**Hand-over after the visit to the valve maker**

They turn valve bodies and pipe fittings on CNC lathes. The shapes are irregular, and three jaws do not hold them. They need a two-jaw hydraulic power chuck that centres the work. They run no bar stock. We expect to sell 600 a year. It is a premium product: grip and long life matter more than price.

**It has to fit**
- Back plate: 220 mm spigot in an H6 recess 5 mm deep, seating on the recess floor. Six M16 bolts on a 171.4 mm circle, at 60, 90 and 120° either side of the jaw line. A 60 mm bore behind is free.
- Drawbar: M20 x 2.5 internal thread. The lathe's cylinder pulls and pushes with up to 20 kN over 30 mm, and its valves hold the pressure if the supply fails. The drawbar's end position differs from lathe to lathe, so the setter must be able to match it from the front.
- Top jaws of the 10 inch pattern: 1.5 mm x 60° serration, 16 mm slot, two M12 bolts 30 mm apart. We supply the first soft set, and they machine it to each job.

**Targets**
- Total static grip of at least 60 kN at full pull, freshly greased.
- At least 25 kN of grip left at 2,500 rpm with uncut jaws.
- Each jaw moves at least 4 mm.
- Work from 25 to 120 mm across the gripped faces.
- Swing within 320 mm at any jaw setting; no more than 150 mm from the back plate's seat to the jaw tops.
- No more than 40 kg, with a way to hoist it.
- If a jaw's drive breaks at speed, the jaw must stay in the chuck.
- Coolant and chips all day. They will grease it every shift, but want six months or 100,000 clampings between strip-downs.
- Somewhere to bolt work stops on the face.

The designer's answer:

**What the brief comes down to**

Each jaw gets half the pull, 10 kN, and must give at least 30 kN of grip. It has to move 4 mm from less than 30 mm of drawbar travel, because the setter needs some of that stroke in hand. At speed, the jaws' own mass works against the grip.

**1. Turning 10 kN into 30 kN: a wedge**

A bell-crank lever at 4:1 would also do it. With a 15 mm short arm, its long arm is 60 mm, which puts the pivot in the middle of the jaw's guideway. It also carries the grip on a pin and rounded tips. A sloping groove carries it on flat faces and needs no pivot, so I choose a wedge plunger with two T-grooves. One plunger drives both jaws, which centres the work.

**2. The slope: 10°**

With molybdenum grease, friction is about 0.07, or 4°.
- At 15°, each jaw gets 10 / tan 19° = 29 kN. That is 58 kN in total before guideway losses, which is too little.
- At 8°, 4 mm of jaw travel uses 28.5 mm of stroke and leaves the setter 1.5 mm.
- At 10°, 25 mm of stroke gives 25 x tan 10° = 4.4 mm, and each jaw gets 10 / tan 14° = 40 kN. I estimate that guideway friction takes 5 kN of this, leaving 35 kN a jaw and 70 kN in total.

**3. A closed centre**

No bar passes through, so the groove floors can start 15 mm from the axis. A 50 mm passage would push them beyond 25 mm and shorten the jaw guides by 10 mm or more. The centre also gives room for an adjusting screw that is reached from the front.

**4. Hook and groove**

Each master jaw ends in a T-hook 36 mm wide and 12 mm thick on a 16 mm neck. The plunger's lips are 14 mm thick. Drillings of 5 mm round every root and give the grinding wheel its run-out. They leave two lands 7 mm wide. With the jaws closed, about 25 mm of length still bears: 41 kN / (2 x 7 x 25 mm) = 117 MPa. That calls for hard faces, so jaws and plunger are case-hardened 20MnCr5. The hook's root is the weak spot. I estimate 610 MPa locally, and it needs a fatigue test.

**5. Holding the jaw against tipping**

The work pushes about 24 mm in front of the face, and the hook pulls about 42 mm behind it: 35 kN x 66 mm = 2.3 kN m. Ribs 15 mm thick on both flanks take this moment. The guideways are 40 mm wide and 55.5 mm deep, with 23 mm of body over the ribs. Jaws and plunger are ground to 0.01 mm play in their own body.

**6. Body size**

The body is 254 mm across and 89 mm thick, in tempered 42CrMo4. That covers the jaw ends and leaves a 17 mm rim round the 220 mm recess. At 280 mm, a plain disc of this thickness would already weigh 43 kg.

**7. Both ends of the stroke**

Forward, the plunger's shoulder meets the floor of its bore. Rearward, with no work in the jaws, it lands on a 105 x 4 circlip. The circlip's groove is 2 mm deep, so 20 kN puts only about 32 MPa on its wall.

**8. Matching the drawbar from the front**

A captive draw screw turns in the plunger. A 14 mm key reaches it through an 18 mm hole once the soft jaws and the cover are off. Its thinnest section is the 16.4 mm thread relief: 20 kN / 211 mm² = 95 MPa. A sprung ball drops into one of six dimples, so each click is 2.5 / 6 = 0.42 mm. A threaded retainer holds the head, and a set screw locks the retainer.

**9. Top jaws**

The soft jaws are C45, 110 x 40 x 42 mm. Uncut, they close on 21 to 30 mm. They can be reset outward by 12 teeth, or 18 mm. A T-nut takes both bolts, and its tongue locates the jaw sideways.

**10. A broken hook at speed**

A turned stop rises from the floor of each guideway into a slot under the jaw, and normally touches nothing. If the hook breaks, the jaw moves 4.9 mm at most before the stop catches it. At 3,000 rpm its own mass throws it outward with 22 kN. The whole drawbar now pulls on the other jaw, which pushes through the work with 20 / tan 14° = 80 kN, less the 22 kN that its own mass takes off. Together that is 80 kN on the stop. The blow is worst near mid-travel, where both jaws can move 2.5 mm: 80 kN x 2.5 mm = 200 J.

An M16 bolt shears at about 600 MPa, or 86 kN, and would part. So the stop is 26 mm thick, in tempered 42CrMo4. Its nose yields at about 750 MPa x 26 x 7.5 mm = 146 kN, and a dent of 200 J / (146 - 80 kN) = 3 mm stops the jaw. The nose shears only at 600 MPa x 531 mm² = 319 kN, and the 15 mm of jaw behind the slot at 600 MPa x 15 x 27 mm = 243 kN. The stop still has to be tested by breaking a hook at speed.

**11. Chips and grease**

A cover closes the centre, with notches for the jaws that end in ramps to lift chips out. The T-slots are closed at their inner ends. A nipple in each jaw's outer end feeds grease to the rib faces and the wedge.

**Making 600 a year**

Dies do not pay at this number, so everything is cut from bar or forged rounds.
- **Body:** turned, milled, hardened in ways and bore, ground, balanced. The ways run straight through, so one run cuts both.
- **Master jaws:** milled, case-hardened, ground. The hook's grooves are open at the sides for cutter and wheel.
- **Plunger:** turned, grooved on an angle plate, case-hardened ahead of the boss, ground. The grooves run right through, and the boss threads stay soft.
- **Soft jaws and T-nuts:** milled from flat bar. The teeth run straight across.
- **Cover, draw screw, retainer, stops:** turned from tempered 42CrMo4, then finished on the mill. The threads have reliefs.
- **Bought:** jaw and cover screws, set screws, nipples, circlip, ball and spring.

**Putting it together**

1. Put spring, ball and draw screw into the plunger; screw in the retainer and lock it. Plug the jaws' cross drillings.
2. Enter the plunger from the rear and hold it behind the floors of the ways.
3. Slide the jaws in from the rim to about 9 mm inside their open place.
4. Push the plunger forward. Its grooves take the hooks and drive the jaws out.
5. Fit the circlip from the rear and screw in both stops with the 14 mm key, then fit the cover and nipples.
6. Slide in the T-nuts, seat both soft jaws on the same tooth, and bolt them down.

**Check against the brief**

- **Back plate, drawbar, top-jaw pattern:** met in size, with a 220 x 5 mm recess, six holes for M16 bolts on 171.4 mm, an M20 x 2.5 screw, 1.5 mm x 60° teeth, a 16 mm slot and bolts 30 mm apart. The recess's H6 tolerance isn't in the model yet and must go on the body's drawing. The largest diameter behind the seat is 48 mm, in a 60 mm bore.
- **Drawbar matched from the front:** possible over 16 mm, with 20 mm of the 36 mm thread still engaged. Whether that covers their lathes isn't shown; the buyer must tell us how far the drawbars differ. The soft jaws, which overlap the cover, must come off before it.
- **Stroke within 30 mm:** met, 25 mm.
- **Static grip 60 kN:** met by estimate, 70 kN; to be measured. As the grease ages and friction reaches 0.10, it falls to about 60 kN.
- **25 kN left at 2,500 rpm:** met by calculation on fresh grease, not shown on aged grease. Each jaw set weighs 3.0 kg at 73 mm radius: 3.0 x 0.073 x 262² = 15 kN, or 17 kN when reset fully outward. That leaves 36 kN, or 26 kN on aged grease. The last is only 1 kN over and hangs on my estimate of guideway friction, so grip must be measured at speed in both states; if it falls short, the jaws must be made lighter. I rate the chuck at 3,000 rpm with jaws as first set, where 27 kN remains on fresh grease, a little over a third, and 17 kN on aged. Jaws reset outward need a lower speed.
- **Jaw travel 4 mm:** met, 4.4 mm.
- **Work 25 to 120 mm:** met. At 120 mm, with the jaws reset outward, 11 mm of steel remains before the nearest bolt counterbore.
- **Swing 320 mm:** met, 289 mm over the jaw corners at the widest setting.
- **Height 150 mm:** met, 84 + 44.5 = 128.5 mm.
- **Mass 40 kg and hoisting:** met, 34 kg. A full disc of the body's size weighs 35 kg, and jaws and plunger largely replace what is cut out. An M10 hole in the rim takes an eye.
- **Jaw retained:** met by calculation. The stop holds 146 kN against 80 kN and takes the blow with a 3 mm dent; to be tested by breaking a hook at speed.
- **Coolant and chips, six months or 100,000 clampings:** to be tested. There are no rubber seals, so wear depends on the greasing every shift. The hook's root must also outlast 100,000 clampings in its fatigue test.
- **Work stops:** met, four M10 holes on 222 mm.
- **Price level:** not costed.

design.py (build123d, millimetres) builds the pieces and their assembly, and ends with product, the parts list, where each made piece names the folder of its shop programs. Its other words: bodies: what moves as one, the first standing still; joins: how the copies of a body hold; joints: a tree, each at 0 in the pose drawn; holds_by: the pair that keeps a setting, or hand, or load; stops: copies that meet at the end of a range; couples: gears, screws, belts and cables; followers: pushed along until they touch; springs: their two ends; order: each copy with the way it comes from, and how far; show: about six seconds of the product at work; stands: false if it is held, hung or bolted down; mounted: what a wall, door or bench holds; spins: how it spins; part_of: the larger machine; yearly: how many are made in a year; spec: the ratings, loads, sizes and flows of such a product; aside: pushed off its place meanwhile.

FILE: design.py
"""Two-jaw closed-centre wedge power chuck, 254 mm, jaws open.

In every made piece Z is the spindle's axis, toward the work, and X is the line of the jaws.
"""
from math import cos, radians, sin, sqrt, tan

from build123d import *


FIT = 0.01  # master jaws and plunger are ground to fit their own body
WEDGE_PLAY, NUT_PLAY, STOPPER_PLAY = 0.03, 0.05, 0.05  # like the fit, taken off the inner piece
CLEAR = 0.5  # faces that pass without touching
EDGE = 0.5  # chamfer at edges and mouths of holes
DRILL_POINT = 140
THREADS = {4: (0.7, 3.3), 6: (1, 5), 10: (1.5, 8.5), 12: (1.75, 10.2), 16: (2, 14)}  # metric coarse: pitch, tap drill

# Body
BODY_D, BODY_T = 254, 89
RIM_CHAMFER = 2.5
REAR_CHAMFER = 1
RECESS_D, RECESS_DEPTH = 220, 5  # takes the back plate of a 10 in power chuck
MOUNT_CIRCLE, MOUNT_ANGLES = 171.4, (60, 90, 120, 240, 270, 300)  # M16 bolts, as on an A2-8 nose
MOUNT_D, MOUNT_CBORE_D, MOUNT_CBORE_DEPTH = 17.5, 26, 17
SCREW_ANGLES = (60, 120, 240, 300)  # work stop holes and cover screws
STOP_CIRCLE, STOP_M = 222, 10
EYE_Z, EYE_M = -51, 10  # takes a lifting eye
STOP_DEPTH, EYE_DEPTH = 18, 18  # lengths of their threads
RING_DS, RING_DEPTH = (143, 200), 0.4
BORE_D, BORE_FLOOR, MOUTH_D = 105, -11, 98  # guides the plunger and stops it in front
BORE_RELIEF_D, BORE_RELIEF_W = 107, 4  # run-out for the grinding wheel
CLIP_D, CLIP_T, CLIP_GROOVE_W, CLIP_SEAT = 109, 4, 4.15, -78  # DIN 472 circlip that stops the plunger at the rear

# Guideways
WAY_W, WAY_FLOOR = 40, -55.5
RIB_SLOT_W, RIB_T, RIB_Z = 61, 15, -30.5
LEAD_IN, LEAD_IN_ANGLE = 1.5, 30  # chamfer on the floor's outer edge
STOPPER_R, STOPPER_D, STOPPER_SEAT = 80, 26, -70  # turned stops that catch a jaw whose hook has broken
STOPPER_SLOT_W, STOPPER_SLOT_DEPTH = STOPPER_D + 2 * CLEAR, 8.5
STOPPER_NOSE = WAY_FLOOR + STOPPER_SLOT_DEPTH - STOPPER_SEAT  # from the seat into the jaw's slot
STOPPER_COLLAR = STOPPER_SEAT - CLEAR - RECESS_DEPTH + BODY_T  # has the retainer's thread and ends short of the back plate
STOPPER_RUN_OUT = 3  # plain step on the collar, where the body's thread runs out

# Wedge
WEDGE_ANGLE, STROKE = 10, 25
JAW_STROKE = STROKE * tan(radians(WEDGE_ANGLE))
WEDGE_R = 15  # groove floor at the plunger's front
HOOK_W, HOOK_T, NECK_W, LIP_T = 36, 12, 16, 14
SHOULDER = HOOK_T + LIP_T + CLEAR
ROOT_D, ROOT_OFFSET = 5, 2  # drillings along the slope round every root and give the wheel its run-out
HOOK_ROOTS = [(u, side * (NECK_W / 2 + 1)) for u in (HOOK_T + ROOT_OFFSET, SHOULDER - ROOT_OFFSET) for side in (1, -1)]
GROOVE_ROOTS = [(u, side * (HOOK_W / 2 + 1)) for u in (ROOT_OFFSET, HOOK_T - ROOT_OFFSET) for side in (1, -1)]
LEAD, LEAD_R = 1.5, 3.8  # chamfers that lead the jaw into its way and the hook into its groove; radius at their corners

# Jaw seat of a 10 in chuck: serration 1.5 x 60 degrees, slot 16, M12 bolts at 30
PITCH, TOOTH_ANGLE, TOOTH_DEPTH, ROOT_GAP = 1.5, 60, 1.05, 0.25
TOOTH_GAP = 2 * TOOTH_DEPTH * tan(radians(TOOTH_ANGLE / 2))
SLOT_W, BOLT_PITCH = 16, 30
BOLT_M, BOLT_L = 12, 30

# Soft jaw
SOFT_L, SOFT_W, SOFT_H = 110, 40, 42
SOFT_R, SOFT_Z = 125, 2.5  # heel from the axis, tooth tips above the face
HEEL_TO_BOLT, GROOVE_DEPTH, BOLT_CBORE_D = 30, 5, 19
BOLT_HOLE_D, BOLT_CBORE_DEPTH = 13, 27
BOLT_XS = (-HEEL_TO_BOLT, -HEEL_TO_BOLT - BOLT_PITCH)
SOFT_TEETH = round(SOFT_L / PITCH) + 1

# Master jaw
JAW_R = SOFT_R - PITCH  # outer end from the axis
JAW_L = JAW_R - WEDGE_R
JAW_TOP, JAW_BOTTOM = SOFT_Z + TOOTH_DEPTH - ROOT_GAP, WAY_FLOOR + CLEAR
RIB_W, RIB_CHAMFER = RIB_SLOT_W - 2 * CLEAR, 1
UNDERCUT_W, UNDERCUT_DEPTH = 3, 0.3  # grinding relief at the ribs' roots
SEAT_TEETH = 47
SEAT_CHAMFER = 1.5
SEAT_L = SEAT_TEETH * PITCH
STOPPER_X = STOPPER_R - JAW_R + JAW_STROKE / 2
TEE_W, TEE_TOP, TEE_FLOOR, TEE_CHAMFER = 24, -8, -18.5, 2.5
TEE_END = SOFT_R + BOLT_XS[1] - JAW_R - CLEAR  # centre of its round end
NIPPLE_CBORE_D, NIPPLE_CBORE_DEPTH = 15, 11
NIPPLE_M, NIPPLE_L, NIPPLE_THREAD = 6, 5.5, 8  # takes a DIN 71412 nipple
GREASE_DEPTH, PORT_D = 64, 3  # main drilling behind the nipple, outlets in the sliding faces
GREASE_BALL_D, GREASE_GROOVE = 6, 0.5  # round grooves that end inside their faces
RIB_FEED_X, RIB_PORT_Y = -38, 23  # cross drilling to both faces of each rib
PLUG_M, PLUG_L, PLUG_THREAD, PLUG_SINK = 4, 4, 5.3, 0.2  # shut both its ends
ZIGZAG_STEP, ZIGZAG_YS = 7.5, (23.5, 26)
ZIGZAG = [(RIB_FEED_X + i * ZIGZAG_STEP, ZIGZAG_YS[i % 2]) for i in range(-4, 5)]
HOOK_FEED_D, HOOK_FEED_V, HOOK_FEED_DEPTH = 4, -35, 45  # to the wedge, where the plunger covers it all through the stroke
HOOK_PORTS = [(HOOK_FEED_V, side * 14) for side in (1, -1)]  # through the hook's ears to the faces that pull

# T-nut
NUT_L, NUT_H, NUT_FLANGE_W, NUT_FLANGE_T, NUT_CHAMFER = 50, 21.5, 22.5, 8.5, 1
NUT_CORNER = 10

# Cover
COVER_D, COVER_GAP, COVER_RING_D = 134, 0.2, 35
COVER_CIRCLE, COVER_M, COVER_CBORE_D = 120, 6, 11
COVER_T, COVER_SCREW_L, COVER_HOLE_D, COVER_CBORE_DEPTH = 6, 12, 6.6, 3.5
HOLLOW_D, WEB_T = 105, 3  # the underside is hollowed for jaws and plunger
NOTCH_R, NOTCH_BEVEL = 46.5, 2.5  # the notches end 2 short of the closed jaws, in a ramp that lifts chips out
NOTCH_W, NOTCH_FILLET = WAY_W + 2 * CLEAR, 2
STEP_GAP = 0.2
STEP_Z = -WEB_T - STEP_GAP  # the master jaw runs on under the cover

# Plunger
PLUNGER_Z = -WEB_T - CLEAR  # front face in the body
PLUNGER_L = PLUNGER_Z - STROKE - CLIP_SEAT - CLIP_T  # the wedge block lands on the circlip
NOSE_D, NOSE_L = MOUTH_D - 2 * CLEAR, PLUNGER_Z - BORE_FLOOR
BOSS_D, BOSS_END, BOSS_FILLET = 48, -91, 1.5
KEY_HOLE_D, POCKET_D, POCKET_FLOOR = 18, 34, -38
COLLAR_M, COLLAR_PITCH, COLLAR_THREAD = 36, 1.5, 20
RELIEF_W, RELIEF_IN_D, RELIEF_OUT_D = 4, 36.6, 33.6  # thread run-outs
LOCK_Z, LOCK_M, LOCK_L = -62.5, 6, 6  # set screw on the retainer's nose

# Draw screw
DRAW_M, DRAW_PITCH, DRAW_THREAD = 20, 2.5, 36  # M20 into the drawbar
DRAW_RELIEF_D, DRAW_RELIEF_W, DRAW_RELIEF_R = 16.4, 6, 1.5  # round-cornered thread relief
SHANK_D, SHANK_L = 25, 105
HEAD_D, HEAD_H, HEAD_FILLET = 33, 20, 1
SOCKET_AF, SOCKET_DEPTH, SOCKET_DRILL_DEPTH = 14, 10, 13
END_CHAMFER, END_FLOAT = 1.5, 0.1
HEAD_Z = POCKET_FLOOR - HEAD_H - END_FLOAT  # underside of the head, in the plunger

# Click stop of the draw screw
DETENT_R, DETENT_HOLE_D, DETENT_DEPTH, BALL_D = 13.5, 5.1, 15, 5  # in the floor of the plunger's pocket
DIMPLE_D, DIMPLES = 4, 6  # 90 degree seats in the head
SPRING_D, SPRING_WIRE, SPRING_FREE = 4.8, 0.8, 14.3  # presses with 20 N
BALL_Z = HEAD_Z + HEAD_H - DIMPLE_D / 2 + BALL_D / sqrt(2)
BALL_LIFT = HEAD_Z + HEAD_H + BALL_D / 2 - BALL_Z
SPRING_Z = BALL_Z + sqrt((BALL_D / 2) ** 2 - (SPRING_D / 2 - SPRING_WIRE) ** 2)
SPRING_L = POCKET_FLOOR + DETENT_DEPTH - SPRING_Z

# Retainer
RETAINER_L, RETAINER_NOSE_D = HEAD_Z - END_FLOAT - BOSS_END, 33.6
RETAINER_BORE, THREAD_LEAD = SHANK_D + 2 * END_FLOAT, 1
FLANGE_T, FLANGE_AF = 10, 41

FROM_X, FROM_Y = (Align.MIN, Align.CENTER), (Align.CENTER, Align.MIN)
UP, DOWN = (Align.CENTER, Align.CENTER, Align.MIN), (Align.CENTER, Align.CENTER, Align.MAX)


def on_circle(diameter, angles):
    return [(diameter / 2 * cos(radians(a)), diameter / 2 * sin(radians(a))) for a in angles]


def point_length(d):
    return d / 2 / tan(radians(DRILL_POINT / 2))


def drilled(d, depth):
    """A drilled hole with its point, from z = 0 down."""
    with BuildPart() as hole:
        with BuildSketch(Plane.XZ):
            Polygon((0, 0), (0, -depth - point_length(d)), (d / 2, -depth), (d / 2, 0), align=None)
        revolve(axis=Axis.Z)
    return hole.part


def tapped(d, depth):
    """A tapped hole with a chamfered mouth, drilled three pitches deeper than its thread."""
    pitch, core = THREADS[d]
    with BuildPart() as hole:
        add(drilled(core, depth + 3 * pitch))
        Cylinder(d / 2, depth, align=DOWN)
        Cone(d / 2, d / 2 + EDGE, EDGE, align=DOWN)
    return hole.part


def ring_groove(d):
    """A fine 90 degree groove in the face at z = 0."""
    with BuildPart() as groove:
        with BuildSketch(Plane.XZ):
            Polygon((d / 2 - RING_DEPTH, 0), (d / 2, -RING_DEPTH), (d / 2 + RING_DEPTH, 0), align=None)
        revolve(axis=Axis.Z)
    return groove.part


def grease_groove(points):
    """A round groove along the points, in the face at z = 0."""
    with BuildPart() as groove:
        with BuildLine() as path:
            Polyline(points)
        with BuildSketch(Plane(points[0], z_dir=path.line % 0)):
            Circle(GREASE_BALL_D / 2)
        sweep(transition=Transition.ROUND)
        with Locations(points[0], points[-1]):
            Sphere(GREASE_BALL_D / 2)
    return Pos(0, 0, GREASE_BALL_D / 2 - GREASE_GROOVE) * groove.part


def wedge_plane(x=WEDGE_R, z=0):
    """Section of the wedge: x points out from the groove's floor, z along the slope toward the front."""
    return Plane(Location((x, 0, z), (0, -WEDGE_ANGLE, 0)))


HOOK_PLANE = wedge_plane(-JAW_L, PLUNGER_Z)
HOOK_FACE = Plane(HOOK_PLANE.location * Location((0, 0, 0), (0, -90, 0)))  # x along the slope, z toward the axis
SLANT = 1 / cos(radians(WEDGE_ANGLE))
HOOK_END = (JAW_BOTTOM - PLUNGER_Z) * SLANT  # the hook's rear edge, along the slope
RIB_END = (RIB_Z - PLUNGER_Z - SHOULDER * sin(radians(WEDGE_ANGLE))) * SLANT  # middle of the ribs' inner ends, likewise


def make_body():
    """Origin: centre of the face."""
    r, back = BODY_D / 2, RECESS_DEPTH - BODY_T
    with BuildPart() as body:
        with BuildSketch(Plane.XZ) as section:
            Polygon((COVER_D / 2, 0), (COVER_D / 2, -COVER_T), (MOUTH_D / 2, -COVER_T), (MOUTH_D / 2, BORE_FLOOR),
                    (BORE_RELIEF_D / 2, BORE_FLOOR), (BORE_RELIEF_D / 2, BORE_FLOOR - BORE_RELIEF_W),
                    (BORE_D / 2, BORE_FLOOR - BORE_RELIEF_W), (BORE_D / 2, back), (RECESS_D / 2, back),
                    (RECESS_D / 2, -BODY_T), (r, -BODY_T), (r, 0), align=None)
            for corner, size in [((r, 0), RIM_CHAMFER), ((COVER_D / 2, 0), EDGE), ((r, -BODY_T), REAR_CHAMFER),
                                 ((RECESS_D / 2, -BODY_T), REAR_CHAMFER), ((BORE_D / 2, back), REAR_CHAMFER)]:
                chamfer(section.vertices().sort_by_distance((*corner, 0))[0], size)
        revolve(axis=Axis.Z)
        with Locations((0, 0, CLIP_SEAT)):
            Cylinder(CLIP_D / 2, CLIP_GROOVE_W, align=UP, mode=Mode.SUBTRACT)
        for d in RING_DS:
            add(ring_groove(d), mode=Mode.SUBTRACT)

        # both guideways in one run
        with BuildSketch(Plane.YZ):
            with Locations((0, WAY_FLOOR)):
                Rectangle(WAY_W, -WAY_FLOOR, align=FROM_Y)
            with Locations((0, RIB_Z)):
                Rectangle(RIB_SLOT_W, RIB_T)
            Polygon((-WAY_W / 2 - EDGE, 0), (-WAY_W / 2, -EDGE), (WAY_W / 2, -EDGE), (WAY_W / 2 + EDGE, 0), align=None)
        extrude(amount=r, both=True, mode=Mode.SUBTRACT)
        with BuildSketch(Plane.XZ):
            Polygon((r - LEAD_IN, WAY_FLOOR), (r, WAY_FLOOR - LEAD_IN / tan(radians(LEAD_IN_ANGLE))), (r, WAY_FLOOR), align=None)
            mirror(about=Plane.YZ)
        extrude(amount=WAY_W / 2, both=True, mode=Mode.SUBTRACT)

        with Locations(*on_circle(MOUNT_CIRCLE, MOUNT_ANGLES)):
            CounterBoreHole(MOUNT_D / 2, MOUNT_CBORE_D / 2, MOUNT_CBORE_DEPTH)
            Cone(MOUNT_CBORE_D / 2, MOUNT_CBORE_D / 2 + EDGE, EDGE, align=DOWN, mode=Mode.SUBTRACT)
            with Locations((0, 0, -MOUNT_CBORE_DEPTH)):
                Cone(MOUNT_D / 2, MOUNT_D / 2 + EDGE, EDGE, align=DOWN, mode=Mode.SUBTRACT)
        with Locations(*on_circle(STOP_CIRCLE, SCREW_ANGLES)):
            add(tapped(STOP_M, STOP_DEPTH), mode=Mode.SUBTRACT)
        with Locations((0, 0, -COVER_T)), Locations(*on_circle(COVER_CIRCLE, SCREW_ANGLES)):
            add(tapped(COVER_M, COVER_SCREW_L), mode=Mode.SUBTRACT)
        with Locations(Location((0, r, EYE_Z), (-90, 0, 0))):
            add(tapped(EYE_M, EYE_DEPTH), mode=Mode.SUBTRACT)
        with Locations((STOPPER_R, 0, back), (-STOPPER_R, 0, back)):
            Cylinder(STOPPER_D / 2, WAY_FLOOR - back, align=UP, mode=Mode.SUBTRACT)
            Cylinder(COLLAR_M / 2, STOPPER_SEAT - back, align=UP, mode=Mode.SUBTRACT)
            Cone(COLLAR_M / 2 + EDGE, COLLAR_M / 2, EDGE, align=UP, mode=Mode.SUBTRACT)
    return body.part


def make_master_jaw():
    """Origin: outer end, level with the body's face."""
    width, rib = WAY_W - FIT, RIB_T - FIT
    with BuildPart() as jaw:
        with BuildSketch(Plane.YZ) as section:
            with Locations((0, RIB_Z)):
                Rectangle(RIB_W, rib)
            chamfer(section.vertices(), RIB_CHAMFER)
            with Locations((0, JAW_BOTTOM)):
                Rectangle(width, JAW_TOP - JAW_BOTTOM, align=FROM_Y)
            with Locations((0, RIB_Z)), GridLocations(width, rib + UNDERCUT_W, 2, 2):
                Rectangle(2 * UNDERCUT_DEPTH, UNDERCUT_W, mode=Mode.SUBTRACT)
        extrude(amount=-JAW_L - CLEAR)

        # step under the cover
        with Locations((-SEAT_L, 0, STEP_Z)):
            Box(JAW_L, RIB_W, JAW_TOP - STEP_Z, align=(Align.MAX, Align.CENTER, Align.MIN), mode=Mode.SUBTRACT)
        chamfer(jaw.edges().filter_by(Axis.Z).filter_by_position(Axis.X, -SEAT_L - EDGE, -SEAT_L + EDGE), SEAT_CHAMFER)

        # T-hook
        with BuildSketch(HOOK_PLANE):
            with Locations((SHOULDER, 0)):
                Rectangle(JAW_L, RIB_SLOT_W, align=(Align.MAX, Align.CENTER))
            with Locations((WEDGE_PLAY / 2, 0)):
                Rectangle(HOOK_T - WEDGE_PLAY, HOOK_W, align=FROM_X, mode=Mode.SUBTRACT)
                Rectangle(JAW_L, NECK_W, align=FROM_X, mode=Mode.SUBTRACT)
            with Locations(HOOK_ROOTS):
                Circle(ROOT_D / 2)
        extrude(amount=BODY_T, both=True, mode=Mode.SUBTRACT)

        # lead-ins on the hook's rear edge, and on the inner ends of flanks and ribs
        with BuildSketch(Plane(HOOK_PLANE.location * Location((0, 0, HOOK_END), (90, 0, 0)))):
            Polygon((0, LEAD), (0, -LEAD), (2 * LEAD, -LEAD), align=None)
        extrude(amount=HOOK_W, both=True, mode=Mode.SUBTRACT)
        with BuildSketch(HOOK_FACE.offset(-SHOULDER)):
            with Locations((RIB_END, 0)), GridLocations(RIB_T * SLANT + WAY_W, 2 * WAY_W, 2, 2):
                RectangleRounded(WAY_W + 2 * LEAD, WAY_W + 2 * LEAD, LEAD_R)
        extrude(amount=-2 * LEAD, taper=45, mode=Mode.SUBTRACT)

        # T-slot, closed at its inner end against chips
        with BuildSketch(Plane.YZ.offset(TEE_END)) as half_tee:
            Polygon((0, JAW_TOP), (0, TEE_FLOOR), (TEE_W / 2 - TEE_CHAMFER, TEE_FLOOR), (TEE_W / 2, TEE_FLOOR + TEE_CHAMFER),
                    (TEE_W / 2, TEE_TOP), (SLOT_W / 2, TEE_TOP), (SLOT_W / 2, JAW_TOP), align=None)
        revolve(axis=Axis((TEE_END, 0, 0), (0, 0, 1)), revolution_arc=180, mode=Mode.SUBTRACT)
        with BuildSketch(Plane.YZ):
            add(half_tee.sketch_local)
            mirror(about=Plane.YZ)
        extrude(amount=TEE_END, mode=Mode.SUBTRACT)

        # serration
        with BuildSketch(Plane.XZ):
            with Locations(*[(-i * PITCH, JAW_TOP) for i in range(SEAT_TEETH + 1)]):
                Polygon((-TOOTH_GAP / 2, 0), (0, -TOOTH_DEPTH), (TOOTH_GAP / 2, 0), align=None)
        extrude(amount=WAY_W, both=True, mode=Mode.SUBTRACT)

        with BuildSketch(Plane.XY.offset(JAW_BOTTOM)):
            with Locations((STOPPER_X, 0)):
                SlotCenterToCenter(JAW_STROKE, STOPPER_SLOT_W)
        extrude(amount=STOPPER_SLOT_DEPTH, mode=Mode.SUBTRACT)

        # nipple and main grease way
        with Locations(Location((0, 0, RIB_Z), (0, 90, 0))):
            Cylinder(NIPPLE_CBORE_D / 2, NIPPLE_CBORE_DEPTH, align=DOWN, mode=Mode.SUBTRACT)
            add(drilled(THREADS[NIPPLE_M][1], GREASE_DEPTH), mode=Mode.SUBTRACT)
            with Locations((0, 0, -NIPPLE_CBORE_DEPTH)):
                Cylinder(NIPPLE_M / 2, NIPPLE_THREAD, align=DOWN, mode=Mode.SUBTRACT)

        # grease to the ribs: a plugged cross drilling, and a port and a zigzag groove in each face
        with Locations((RIB_FEED_X, 0, RIB_Z)):
            Cylinder(THREADS[PLUG_M][1] / 2, RIB_SLOT_W, rotation=(90, 0, 0), mode=Mode.SUBTRACT)
            with GridLocations(0, RIB_W - PLUG_THREAD, 1, 2):
                Cylinder(PLUG_M / 2, PLUG_THREAD, rotation=(90, 0, 0), mode=Mode.SUBTRACT)
            with GridLocations(0, 2 * RIB_PORT_Y, 1, 2):
                Cylinder(PORT_D / 2, RIB_T, mode=Mode.SUBTRACT)
        with Locations((0, 0, RIB_Z + rib / 2), Location((0, 0, RIB_Z - rib / 2), (180, 0, 0))):
            for side in 1, -1:
                add(grease_groove([(x, side * y) for x, y in ZIGZAG]), mode=Mode.SUBTRACT)

        # grease to the wedge: a groove across the face that opens, and a port through each ear to the face that pulls
        with Locations(HOOK_FACE):
            add(grease_groove(HOOK_PORTS), mode=Mode.SUBTRACT)
            with Locations((HOOK_FEED_V, 0)):
                add(drilled(HOOK_FEED_D, HOOK_FEED_DEPTH), mode=Mode.SUBTRACT)
            with Locations(HOOK_PORTS):
                Cylinder(PORT_D / 2, HOOK_T, align=DOWN, mode=Mode.SUBTRACT)
    return jaw.part


def make_soft_jaw():
    """Origin: heel, at the tips of the teeth."""
    with BuildPart() as jaw:
        Box(SOFT_L, SOFT_W, SOFT_H, align=(Align.MAX, Align.CENTER, Align.MIN))
        chamfer(jaw.edges().group_by(Axis.Z)[-1], EDGE)
        Box(SOFT_L, SLOT_W, GROOVE_DEPTH, align=(Align.MAX, Align.CENTER, Align.MIN), mode=Mode.SUBTRACT)
        with BuildSketch(Plane.XZ):
            with Locations(*[(-(i + 0.5) * PITCH, 0) for i in range(SOFT_TEETH)]):
                Polygon((-TOOTH_GAP / 2, 0), (TOOTH_GAP / 2, 0), (0, TOOTH_DEPTH), align=None)
        extrude(amount=SOFT_W, both=True, mode=Mode.SUBTRACT)
        with Locations(*[(x, 0, SOFT_H) for x in BOLT_XS]):
            CounterBoreHole(BOLT_HOLE_D / 2, BOLT_CBORE_D / 2, BOLT_CBORE_DEPTH)
            Cone(BOLT_CBORE_D / 2, BOLT_CBORE_D / 2 + EDGE, EDGE, align=DOWN, mode=Mode.SUBTRACT)
    return jaw.part


def make_t_nut():
    """Origin: middle, level with the shoulders."""
    with BuildPart() as nut:
        with BuildSketch():
            RectangleRounded(NUT_L, NUT_FLANGE_W, NUT_CORNER)
        extrude(amount=-NUT_FLANGE_T)
        chamfer(nut.edges().group_by(Axis.Z)[0], NUT_CHAMFER)
        with BuildSketch():
            SlotCenterToCenter(BOLT_PITCH, SLOT_W - NUT_PLAY)
        extrude(amount=NUT_H - NUT_FLANGE_T)
        with Locations((0, 0, NUT_H - NUT_FLANGE_T)), GridLocations(BOLT_PITCH, 0, 2, 1):
            CounterSinkHole(BOLT_M / 2, BOLT_M / 2 + EDGE, counter_sink_angle=90)
    return nut.part


def make_cover():
    """Origin: centre of its face."""
    with BuildPart() as cover:
        Cylinder((COVER_D - COVER_GAP) / 2, COVER_T, align=DOWN)
        chamfer(cover.edges().filter_by(GeomType.CIRCLE), EDGE)
        add(ring_groove(COVER_RING_D), mode=Mode.SUBTRACT)
        with Locations((0, 0, -WEB_T)):
            Cylinder(HOLLOW_D / 2, COVER_T, align=DOWN, mode=Mode.SUBTRACT)
        with BuildSketch():
            with PolarLocations(NOTCH_R, 2):
                RectangleRounded(NOTCH_R, NOTCH_W, NOTCH_FILLET, align=FROM_X)
        extrude(amount=-COVER_T, mode=Mode.SUBTRACT)
        with BuildSketch():
            with PolarLocations(NOTCH_R + NOTCH_FILLET, 2):
                SlotOverall(NOTCH_W, 2 * (NOTCH_BEVEL + NOTCH_FILLET), rotation=90)
        extrude(amount=-WEB_T, taper=45, mode=Mode.SUBTRACT)
        with Locations(*on_circle(COVER_CIRCLE, SCREW_ANGLES)):
            CounterBoreHole(COVER_HOLE_D / 2, COVER_CBORE_D / 2, COVER_CBORE_DEPTH)
    return cover.part


def make_plunger():
    """Origin: centre of its front face."""
    r, thread_end = (BORE_D - FIT) / 2, BOSS_END + COLLAR_THREAD
    with BuildPart() as plunger:
        with BuildSketch(Plane.XZ) as section:
            Polygon((KEY_HOLE_D / 2, 0), (KEY_HOLE_D / 2, POCKET_FLOOR), (POCKET_D / 2, POCKET_FLOOR),
                    (POCKET_D / 2, thread_end + RELIEF_W), (RELIEF_IN_D / 2, thread_end + RELIEF_W), (RELIEF_IN_D / 2, thread_end),
                    (COLLAR_M / 2, thread_end), (COLLAR_M / 2, BOSS_END), (BOSS_D / 2, BOSS_END), (BOSS_D / 2, -PLUNGER_L),
                    (r, -PLUNGER_L), (r, -NOSE_L), (NOSE_D / 2, -NOSE_L), (NOSE_D / 2, 0), align=None)
            for corner, size in [((BOSS_D / 2, -PLUNGER_L), BOSS_FILLET), ((NOSE_D / 2, -NOSE_L), EDGE), ((POCKET_D / 2, POCKET_FLOOR), EDGE)]:
                fillet(section.vertices().sort_by_distance((*corner, 0))[0], size)
            for corner in [(NOSE_D / 2, 0), (r, -NOSE_L), (r, -PLUNGER_L), (BOSS_D / 2, BOSS_END), (COLLAR_M / 2, BOSS_END)]:
                chamfer(section.vertices().sort_by_distance((*corner, 0))[0], EDGE)
        revolve(axis=Axis.Z)

        # two sloping flats with T-grooves
        with BuildSketch(wedge_plane()):
            Rectangle(HOOK_T, HOOK_W + 2 * CLEAR, align=FROM_X)
            Rectangle(BORE_D, NECK_W + 2 * CLEAR, align=FROM_X)
            with Locations((HOOK_T + LIP_T, 0)):
                Rectangle(BORE_D, BORE_D, align=FROM_X)
            with Locations(GROOVE_ROOTS):
                Circle(ROOT_D / 2)
        groove = extrude(amount=BODY_T, both=True, mode=Mode.SUBTRACT)
        mirror(groove, about=Plane.YZ, mode=Mode.SUBTRACT)

        # lead-ins at the front: head room, throat and the lips' outer edges
        for u, length, width in [(0, HOOK_T, HOOK_W), (HOOK_T / 2, BORE_D, NECK_W), (HOOK_T + LIP_T, BORE_D, BORE_D)]:
            with BuildSketch():
                with PolarLocations(WEDGE_R + u * SLANT - LEAD, 2):
                    RectangleRounded(length * SLANT + 2 * LEAD, width + 2 * (CLEAR + LEAD), LEAD_R, align=FROM_X)
            extrude(amount=-2 * LEAD, taper=45, mode=Mode.SUBTRACT)

        with Locations(Location((0, DETENT_R, POCKET_FLOOR), (180, 0, 0))):
            add(drilled(DETENT_HOLE_D, DETENT_DEPTH), mode=Mode.SUBTRACT)
        with Locations(Location((0, BOSS_D / 2, LOCK_Z), (-90, 0, 0))):
            Cylinder(LOCK_M / 2, BOSS_D / 2, align=DOWN, mode=Mode.SUBTRACT)
    return plunger.part


def make_draw_screw():
    """Origin: underside of the head."""
    thread_end = DRAW_THREAD - SHANK_L
    with BuildPart() as screw:
        with BuildSketch(Plane.XZ) as section:
            Polygon((0, HEAD_H), (0, -SHANK_L), (DRAW_M / 2, -SHANK_L), (DRAW_M / 2, thread_end), (DRAW_RELIEF_D / 2, thread_end),
                    (DRAW_RELIEF_D / 2, thread_end + DRAW_RELIEF_W), (SHANK_D / 2, thread_end + DRAW_RELIEF_W),
                    (SHANK_D / 2, 0), (HEAD_D / 2, 0), (HEAD_D / 2, HEAD_H), align=None)
            fillet(section.vertices().sort_by_distance((SHANK_D / 2, 0, 0))[0], HEAD_FILLET)
            for z in thread_end, thread_end + DRAW_RELIEF_W:
                fillet(section.vertices().sort_by_distance((DRAW_RELIEF_D / 2, z, 0))[0], DRAW_RELIEF_R)
            for corner, size in [((DRAW_M / 2, -SHANK_L), END_CHAMFER), ((HEAD_D / 2, HEAD_H), EDGE)]:
                chamfer(section.vertices().sort_by_distance((*corner, 0))[0], size)
        revolve(axis=Axis.Z)
        with Locations((0, 0, HEAD_H)):
            add(drilled(SOCKET_AF, SOCKET_DRILL_DEPTH), mode=Mode.SUBTRACT)
            with PolarLocations(DETENT_R, DIMPLES, 90):
                Cone(0, DIMPLE_D / 2, DIMPLE_D / 2, align=DOWN, mode=Mode.SUBTRACT)
        with BuildSketch(Plane.XY.offset(HEAD_H)):
            RegularPolygon(SOCKET_AF / 2, 6, major_radius=False)
        extrude(amount=-SOCKET_DEPTH, mode=Mode.SUBTRACT)
    return screw.part


def make_retainer():
    """Origin: the shoulder that seats on the plunger's boss."""
    with BuildPart() as retainer:
        with BuildSketch(Plane.XZ) as section:
            Polygon((RETAINER_BORE / 2, RETAINER_L), (RETAINER_BORE / 2, -FLANGE_T), (BOSS_D / 2, -FLANGE_T), (BOSS_D / 2, 0),
                    (RELIEF_OUT_D / 2, 0), (RELIEF_OUT_D / 2, RELIEF_W), (COLLAR_M / 2, RELIEF_W), (COLLAR_M / 2, COLLAR_THREAD - THREAD_LEAD),
                    (RETAINER_NOSE_D / 2, COLLAR_THREAD), (RETAINER_NOSE_D / 2, RETAINER_L), align=None)
            chamfer(section.vertices().sort_by_distance((RETAINER_BORE / 2, RETAINER_L, 0))[0], HEAD_FILLET)
            chamfer(section.vertices().sort_by_distance((BOSS_D / 2, -FLANGE_T, 0))[0], EDGE)
        revolve(axis=Axis.Z)
        with PolarLocations(FLANGE_AF / 2, 2):
            Box(BOSS_D, BOSS_D, FLANGE_T, align=(Align.MIN, Align.CENTER, Align.MAX), mode=Mode.SUBTRACT)
    return retainer.part


def make_stopper():
    """Origin: the shoulder that seats in the body."""
    nose_r = (STOPPER_D - STOPPER_PLAY) / 2
    with BuildPart() as stopper:
        with BuildSketch(Plane.XZ) as section:
            Polygon((0, STOPPER_NOSE), (0, -STOPPER_COLLAR), (COLLAR_M / 2, -STOPPER_COLLAR), (COLLAR_M / 2, -STOPPER_RUN_OUT),
                    (RELIEF_OUT_D / 2, -STOPPER_RUN_OUT), (RELIEF_OUT_D / 2, 0), (nose_r, 0), (nose_r, STOPPER_NOSE), align=None)
            for corner in [(COLLAR_M / 2, -STOPPER_COLLAR), (COLLAR_M / 2, -STOPPER_RUN_OUT), (nose_r, STOPPER_NOSE)]:
                chamfer(section.vertices().sort_by_distance((*corner, 0))[0], EDGE)
        revolve(axis=Axis.Z)
        with Locations(Location((0, 0, -STOPPER_COLLAR), (180, 0, 0))):
            add(drilled(SOCKET_AF, SOCKET_DRILL_DEPTH), mode=Mode.SUBTRACT)
        with BuildSketch(Plane.XY.offset(-STOPPER_COLLAR)):
            RegularPolygon(SOCKET_AF / 2, 6, major_radius=False)
        extrude(amount=SOCKET_DEPTH, mode=Mode.SUBTRACT)
    return stopper.part


def socket_screw(d, length, head_d, head_h, key, button=False):
    """ISO 4762 cap screw or ISO 7380 button screw; origin under the head."""
    with BuildPart() as screw:
        with BuildSketch(Plane.XZ):
            with BuildLine():
                Polyline((0, head_h), (0, -length), (d / 2 - EDGE, -length), (d / 2, EDGE - length), (d / 2, 0), (head_d / 2, 0), (head_d / 2, EDGE))
                if button:
                    RadiusArc((head_d / 2, EDGE), (key * 0.6, head_h), -d)
                    Line((key * 0.6, head_h), (0, head_h))
                else:
                    Polyline((head_d / 2, EDGE), (head_d / 2, head_h - d / 10), (head_d / 2 - d / 10, head_h), (0, head_h))
            make_face()
        revolve(axis=Axis.Z)
        with BuildSketch(Plane.XY.offset(head_h)):
            RegularPolygon(key / 2, 6, major_radius=False)
        extrude(amount=-head_h * 0.55, mode=Mode.SUBTRACT)
    return screw.part


def make_jaw_bolt():
    return socket_screw(BOLT_M, BOLT_L, head_d=18, head_h=12, key=10)


def make_cover_screw():
    return socket_screw(COVER_M, COVER_SCREW_L, head_d=10.5, head_h=3.3, key=4, button=True)


def set_screw(d, length):
    """ISO 4026; origin on its top face."""
    with BuildPart() as screw:
        Cylinder(d / 2, length, align=DOWN)
        chamfer(screw.edges().sort_by(Axis.Z)[0], EDGE)
        with BuildSketch():
            RegularPolygon(d / 4, 6, major_radius=False)
        extrude(amount=-length * 0.4, mode=Mode.SUBTRACT)
    return screw.part


def make_lock_screw():
    return set_screw(LOCK_M, LOCK_L)


def make_grease_plug():
    return set_screw(PLUG_M, PLUG_L)


def make_detent_ball():
    with BuildPart() as ball:
        Sphere(BALL_D / 2)
    return ball.part


def make_detent_spring():
    with BuildPart() as spring:
        Cylinder(SPRING_D / 2, SPRING_L, align=UP)
        Hole(SPRING_D / 2 - SPRING_WIRE)
    return spring.part


def make_circlip(back=8.7, offset=2, gap=24, lug=9.2, eye=3.5):
    """DIN 472 as it sits in its groove, open toward +X; origin on its rear face."""
    eyes = on_circle(BORE_D - lug, (20, -20))
    with BuildPart() as clip:
        with BuildSketch():
            Circle(CLIP_D / 2)
            with Locations((offset, 0)):
                Circle(CLIP_D / 2 - back + offset, mode=Mode.SUBTRACT)
            Rectangle(CLIP_D, gap, align=FROM_X, mode=Mode.SUBTRACT)
            with Locations(eyes):
                Circle(lug / 2)
                Circle(eye / 2, mode=Mode.SUBTRACT)
        extrude(amount=CLIP_T)
    return clip.part


def make_grease_nipple(af=7, hex_h=3, neck_d=4.5, head_d=6.5, height=10, bore=2):
    """DIN 71412 A; origin under the hexagon."""
    with BuildPart() as nipple:
        Cylinder(NIPPLE_M / 2, NIPPLE_L, align=DOWN)
        with BuildSketch():
            RegularPolygon(af / 2, 6, major_radius=False)
        extrude(amount=hex_h)
        with BuildSketch():
            Circle(neck_d / 2)
        extrude(amount=height)
        with Locations((0, 0, height - neck_d / 2)):
            Sphere(head_d / 2, arc_size1=-44, arc_size2=44, align=None)
        Hole(bore / 2)
    return nipple.part


AXIS_Z = BODY_D / 2
CHUCK = Pos(0, 0, AXIS_Z) * Plane.YZ.location

if __name__ == "__main__":
    sides = [CHUCK * Rot(0, 0, angle) for angle in (180, 0)]
    plunger_place = CHUCK * Pos(0, 0, PLUNGER_Z)
    master_jaw, soft_jaw, t_nut = make_master_jaw(), make_soft_jaw(), make_t_nut()
    jaw_bolt, stopper, cover_screw, nipple = make_jaw_bolt(), make_stopper(), make_cover_screw(), make_grease_nipple()
    plug = make_grease_plug()
    plug_places = [Location((JAW_R + RIB_FEED_X, 0, RIB_Z), (tilt, 0, 0)) * Pos(0, 0, RIB_W / 2 - PLUG_SINK) for tilt in (90, -90)]
    assembly = Compound(children=[
        CHUCK * make_body(),  # Body-1
        CHUCK * make_cover(),  # Cover-1
        *[CHUCK * Pos(x, y, -COVER_CBORE_DEPTH) * cover_screw for x, y in on_circle(COVER_CIRCLE, SCREW_ANGLES)],  # Cover screw
        *[side * Pos(STOPPER_R, 0, STOPPER_SEAT) * stopper for side in sides],  # Stopper
        *[side * Pos(JAW_R, 0, 0) * master_jaw for side in sides],  # Master jaw
        *[side * Location((JAW_R - NIPPLE_CBORE_DEPTH, 0, RIB_Z), (0, 90, 0)) * nipple for side in sides],  # Grease nipple
        *[side * place * plug for side in sides for place in plug_places],  # Grease plug
        *[side * Pos(SOFT_R + sum(BOLT_XS) / 2, 0, TEE_TOP) * t_nut for side in sides],  # T-nut
        *[side * Pos(SOFT_R, 0, SOFT_Z) * soft_jaw for side in sides],  # Soft jaw
        *[side * Pos(SOFT_R + x, 0, SOFT_Z + SOFT_H - BOLT_CBORE_DEPTH) * jaw_bolt for side in sides for x in BOLT_XS],  # Jaw bolt
        plunger_place * make_plunger(),  # Plunger-1
        plunger_place * Pos(0, 0, HEAD_Z) * make_draw_screw(),  # Draw screw-1
        plunger_place * Pos(0, 0, BOSS_END) * make_retainer(),  # Retainer-1
        plunger_place * Location((0, RETAINER_NOSE_D / 2 + LOCK_L, LOCK_Z), (-90, 0, 0)) * make_lock_screw(),  # Lock screw-1
        plunger_place * Pos(0, DETENT_R, BALL_Z) * make_detent_ball(),  # Detent ball-1
        plunger_place * Pos(0, DETENT_R, SPRING_Z) * make_detent_spring(),  # Detent spring-1
        CHUCK * Pos(0, 0, CLIP_SEAT) * make_circlip(),  # Circlip-1
    ])

PULL, GRIP = 20000, 70000  # newtons: greatest drawbar pull; total static grip with molybdenum chuck grease, friction 0.07
TOP_SPEED = 3000  # rpm at which the uncut jaws' own mass leaves a third of that grip
FRONT, REAR, NEAR, FAR, TOP, BELOW = [1, 0, 0], [-1, 0, 0], [0, -1, 0], [0, 1, 0], [0, 0, 1], [0, 0, -1]
CENTRE = [0, 0, AXIS_Z]
SPRING_ENDS = [[PLUNGER_Z + z, 0, AXIS_Z + DETENT_R] for z in (SPRING_Z, SPRING_Z + SPRING_L)]
DRAWN_BACK = PLUNGER_Z - WAY_FLOOR  # the plunger is clear of the hooks
PUSHED_IN = DRAWN_BACK * tan(radians(WEDGE_ANGLE))  # the hooks face its grooves
HELD_BACK = {f"{name}-1": [-DRAWN_BACK, 0, 0] for name in ("Plunger", "Detent spring", "Detent ball", "Draw screw", "Retainer", "Lock screw")}

product = {
    "name": "Two-jaw closed-centre power chuck, 254 mm",
    "yearly": 600,
    "pieces": {
        "Body": {"folder": "body", "material": "alloy steel 42CrMo4", "finish": "bright ground steel",
                 "threads": [{"male": False, "d": COLLAR_M, "pitch": COLLAR_PITCH, "from": [x, 0, RECESS_DEPTH - BODY_T],
                              "to": [x, 0, STOPPER_SEAT - STOPPER_RUN_OUT]} for x in (STOPPER_R, -STOPPER_R)]},
        "Master jaw": {"folder": "master_jaw", "material": "case-hardening steel 20MnCr5", "finish": "steel", "inside": "blackened steel"},
        "Soft jaw": {"folder": "soft_jaw", "material": "steel C45", "finish": "bright steel"},
        "T-nut": {"folder": "t_nut", "material": "alloy steel 42CrMo4", "finish": "blackened steel"},
        "Cover": {"folder": "cover", "material": "alloy steel 42CrMo4", "finish": "blackened steel"},
        "Plunger": {"folder": "plunger", "material": "case-hardening steel 20MnCr5", "finish": "steel",
                    "threads": [{"male": False, "d": COLLAR_M, "pitch": COLLAR_PITCH, "from": [0, 0, BOSS_END], "to": [0, 0, BOSS_END + COLLAR_THREAD]}]},
        "Draw screw": {"folder": "draw_screw", "material": "alloy steel 42CrMo4", "finish": "blackened steel",
                       "threads": [{"male": True, "d": DRAW_M, "pitch": DRAW_PITCH, "from": [0, 0, -SHANK_L], "to": [0, 0, DRAW_THREAD - SHANK_L]}]},
        "Retainer": {"folder": "retainer", "material": "alloy steel 42CrMo4", "finish": "blackened steel",
                     "threads": [{"male": True, "d": COLLAR_M, "pitch": COLLAR_PITCH, "from": [0, 0, RELIEF_W], "to": [0, 0, COLLAR_THREAD]}]},
        "Stopper": {"folder": "stopper", "material": "alloy steel 42CrMo4", "finish": "blackened steel",
                    "threads": [{"male": True, "d": COLLAR_M, "pitch": COLLAR_PITCH, "from": [0, 0, -STOPPER_COLLAR], "to": [0, 0, -STOPPER_RUN_OUT]}]},
        "Jaw bolt": {"bought": f"ISO4762 M{BOLT_M}x{BOLT_L} class 12.9", "finish": "blackened steel"},
        "Cover screw": {"bought": f"ISO7380 M{COVER_M}x{COVER_SCREW_L}", "finish": "blackened steel"},
        "Lock screw": {"bought": f"ISO4026 M{LOCK_M}x{LOCK_L}", "finish": "blackened steel"},
        "Grease plug": {"bought": f"ISO4026 M{PLUG_M}x{PLUG_L}", "finish": "blackened steel"},
        "Detent ball": {"bought": f"BALL {BALL_D}", "finish": "steel"},
        "Detent spring": {"bought": f"compression spring DIN 2098, wire {SPRING_WIRE}, outside {SPRING_D}, free length {SPRING_FREE}, 8.5 coils",
                          "material": "spring steel", "finish": "steel", "grams": 0.5},
        # ring and groove are rated for ten times the drawbar's pull
        "Circlip": {"bought": f"circlip DIN 472 {BORE_D}x{CLIP_T}", "material": "spring steel", "finish": "blackened steel"},
        "Grease nipple": {"bought": "grease nipple DIN 71412 A M6x1", "material": "steel", "finish": "zinc steel", "grams": 3,
                          "threads": [{"male": True, "d": NIPPLE_M, "pitch": 1, "from": [0, 0, 0], "to": [0, 0, -NIPPLE_L]}]},
    },
    "bodies": {
        "body": ["Body-1"],
        "plunger": ["Plunger-1", "Retainer-1", "Lock screw-1", "Detent spring-1"],
        "draw screw": ["Draw screw-1"],
        "ball": ["Detent ball-1"],
        # the soft jaws are drawn innermost; with their bolts loose they reset outward by up to 12 whole teeth
        "near jaw": ["Master jaw-1", "Grease nipple-1", "Grease plug-1", "Grease plug-2", "T-nut-1", "Soft jaw-1", "Jaw bolt-1", "Jaw bolt-2"],
        "far jaw": ["Master jaw-2", "Grease nipple-2", "Grease plug-3", "Grease plug-4", "T-nut-2", "Soft jaw-2", "Jaw bolt-3", "Jaw bolt-4"],
    },
    "joins": [
        ["Circlip-1", "Body-1", "snap"],
        *[[f"Grease plug-{i}", f"Master jaw-{(i + 1) // 2}", "glue"] for i in (1, 2, 3, 4)],  # anaerobic thread sealant
    ],
    "joints": [
        # the lathe's cylinder drives the plunger both ways, and its check valves hold the grip
        {"name": "draw", "type": "slide", "on": "body", "moves": "plunger", "at": CENTRE, "axis": REAR, "range": [0, STROKE]},
        {"name": "near grip", "type": "slide", "on": "body", "moves": "near jaw", "at": [RIB_Z, -STOPPER_R, AXIS_Z], "axis": FAR, "range": [0, JAW_STROKE]},
        {"name": "far grip", "type": "slide", "on": "body", "moves": "far jaw", "at": [RIB_Z, STOPPER_R, AXIS_Z], "axis": NEAR, "range": [0, JAW_STROKE]},
        # turned in the lathe's drawbar until the plunger's stroke matches the cylinder's, and left on a click
        {"name": "screw on", "type": "hinge", "on": "plunger", "moves": "draw screw", "at": [PLUNGER_Z + HEAD_Z, 0, AXIS_Z], "axis": REAR,
         "holds_by": ["Detent ball-1", "Draw screw-1"]},
        {"name": "click", "type": "slide", "on": "plunger", "moves": "ball", "at": SPRING_ENDS[0], "axis": FRONT, "range": [0, BALL_LIFT]},
    ],
    "followers": [{"joint": "click", "between": ["Detent ball-1", "Draw screw-1"], "toward": -1}],
    "springs": [{"copy": "Detent spring-1", "from": ["ball", SPRING_ENDS[0]], "to": ["plunger", SPRING_ENDS[1]]}],
    "couples": [  # each is a T-hook sliding in the plunger's sloping groove
        {"follows": "near grip", "drive": "draw", "ratio": JAW_STROKE / STROKE, "between": ["Master jaw-1", "Plunger-1"]},
        {"follows": "far grip", "drive": "draw", "ratio": JAW_STROKE / STROKE, "between": ["Master jaw-2", "Plunger-1"]},
    ],
    "stops": [
        {"joint": "draw", "at": 0, "between": ["Plunger-1", "Body-1"]},
        {"joint": "draw", "at": STROKE, "between": ["Plunger-1", "Circlip-1"]},
    ],
    "order": [
        {"put": ["Body-1"]},
        {"group": "plunger", "steps": [
            {"put": ["Plunger-1"]},
            {"put": ["Detent spring-1"], "from": REAR, "travel": 75},
            {"put": ["Detent ball-1"], "from": REAR, "travel": 65},
            {"put": ["Draw screw-1"], "from": REAR, "travel": 60},
            {"put": ["Retainer-1"], "from": REAR, "travel": 110},
            {"put": ["Lock screw-1"], "from": TOP, "travel": 35},
        ]},
        {"put": ["@plunger"], "from": REAR, "travel": 90},
        {"group": "near jaw", "steps": [
            {"put": ["Master jaw-1"]},
            {"put": ["Grease plug-1"], "from": TOP, "travel": 10},
            {"put": ["Grease plug-2"], "from": BELOW, "travel": 10},
        ]},
        {"group": "far jaw", "steps": [
            {"put": ["Master jaw-2"]},
            {"put": ["Grease plug-3"], "from": BELOW, "travel": 10},
            {"put": ["Grease plug-4"], "from": TOP, "travel": 10},
        ]},
        # both jaws go in past their places with the plunger drawn back; pushed home, it takes their hooks and drives them out
        {"put": ["@near jaw"], "path": [[0, PUSHED_IN, 0], [0, -125, 0]], "aside": HELD_BACK},
        {"put": ["@far jaw"], "path": [[0, -PUSHED_IN, 0], [0, 125, 0]], "aside": HELD_BACK},
        {"put": ["Circlip-1"], "from": REAR, "travel": 100},
        {"put": ["Stopper-1", "Stopper-2"], "from": REAR, "travel": 45},
        {"put": ["Cover-1"], "from": FRONT, "travel": 15},
        {"put": [f"Cover screw-{i}" for i in (1, 2, 3, 4)], "from": FRONT, "travel": 20},
        {"put": ["Grease nipple-1"], "from": NEAR, "travel": 25},
        {"put": ["Grease nipple-2"], "from": FAR, "travel": 25},
        {"put": ["T-nut-1"], "from": NEAR, "travel": 75},
        {"put": ["T-nut-2"], "from": FAR, "travel": 75},
        {"put": ["Soft jaw-1", "Soft jaw-2"], "from": FRONT, "travel": 10},
        {"put": [f"Jaw bolt-{i}" for i in (1, 2, 3, 4)], "from": FRONT, "travel": 60},
    ],
    "show": [
        {"move": {"draw": STROKE}, "seconds": 1.5},
        {"move": {"spin": 720}, "seconds": 3},
        {"move": {"draw": 0}, "seconds": 1.5},
    ],
    "spins": {"axis": FRONT, "at": CENTRE},  # turned by the lathe's spindle
    "stands": False,
    "mounted": ["Body-1"],
    "part_of": "CNC lathe",
    "spec": {
        "mates": [["Body-1", "power chuck 10 in"], ["Master jaw-1", "jaw 10 in"], ["Master jaw-2", "jaw 10 in"], ["Draw screw-1", "M20"]],
        "work": [{"drive": "draw", "by": "fluid", "out": grip, "travel": 4.4, "newtons": GRIP / 2, "rated": PULL} for grip in ("near grip", "far grip")],
        "loads": [{"joint": "draw", "newtons": PULL}],
        "rpm": TOP_SPEED,
        "size": [None, BODY_D, BODY_D],
        "grams": 34000,
    },
}
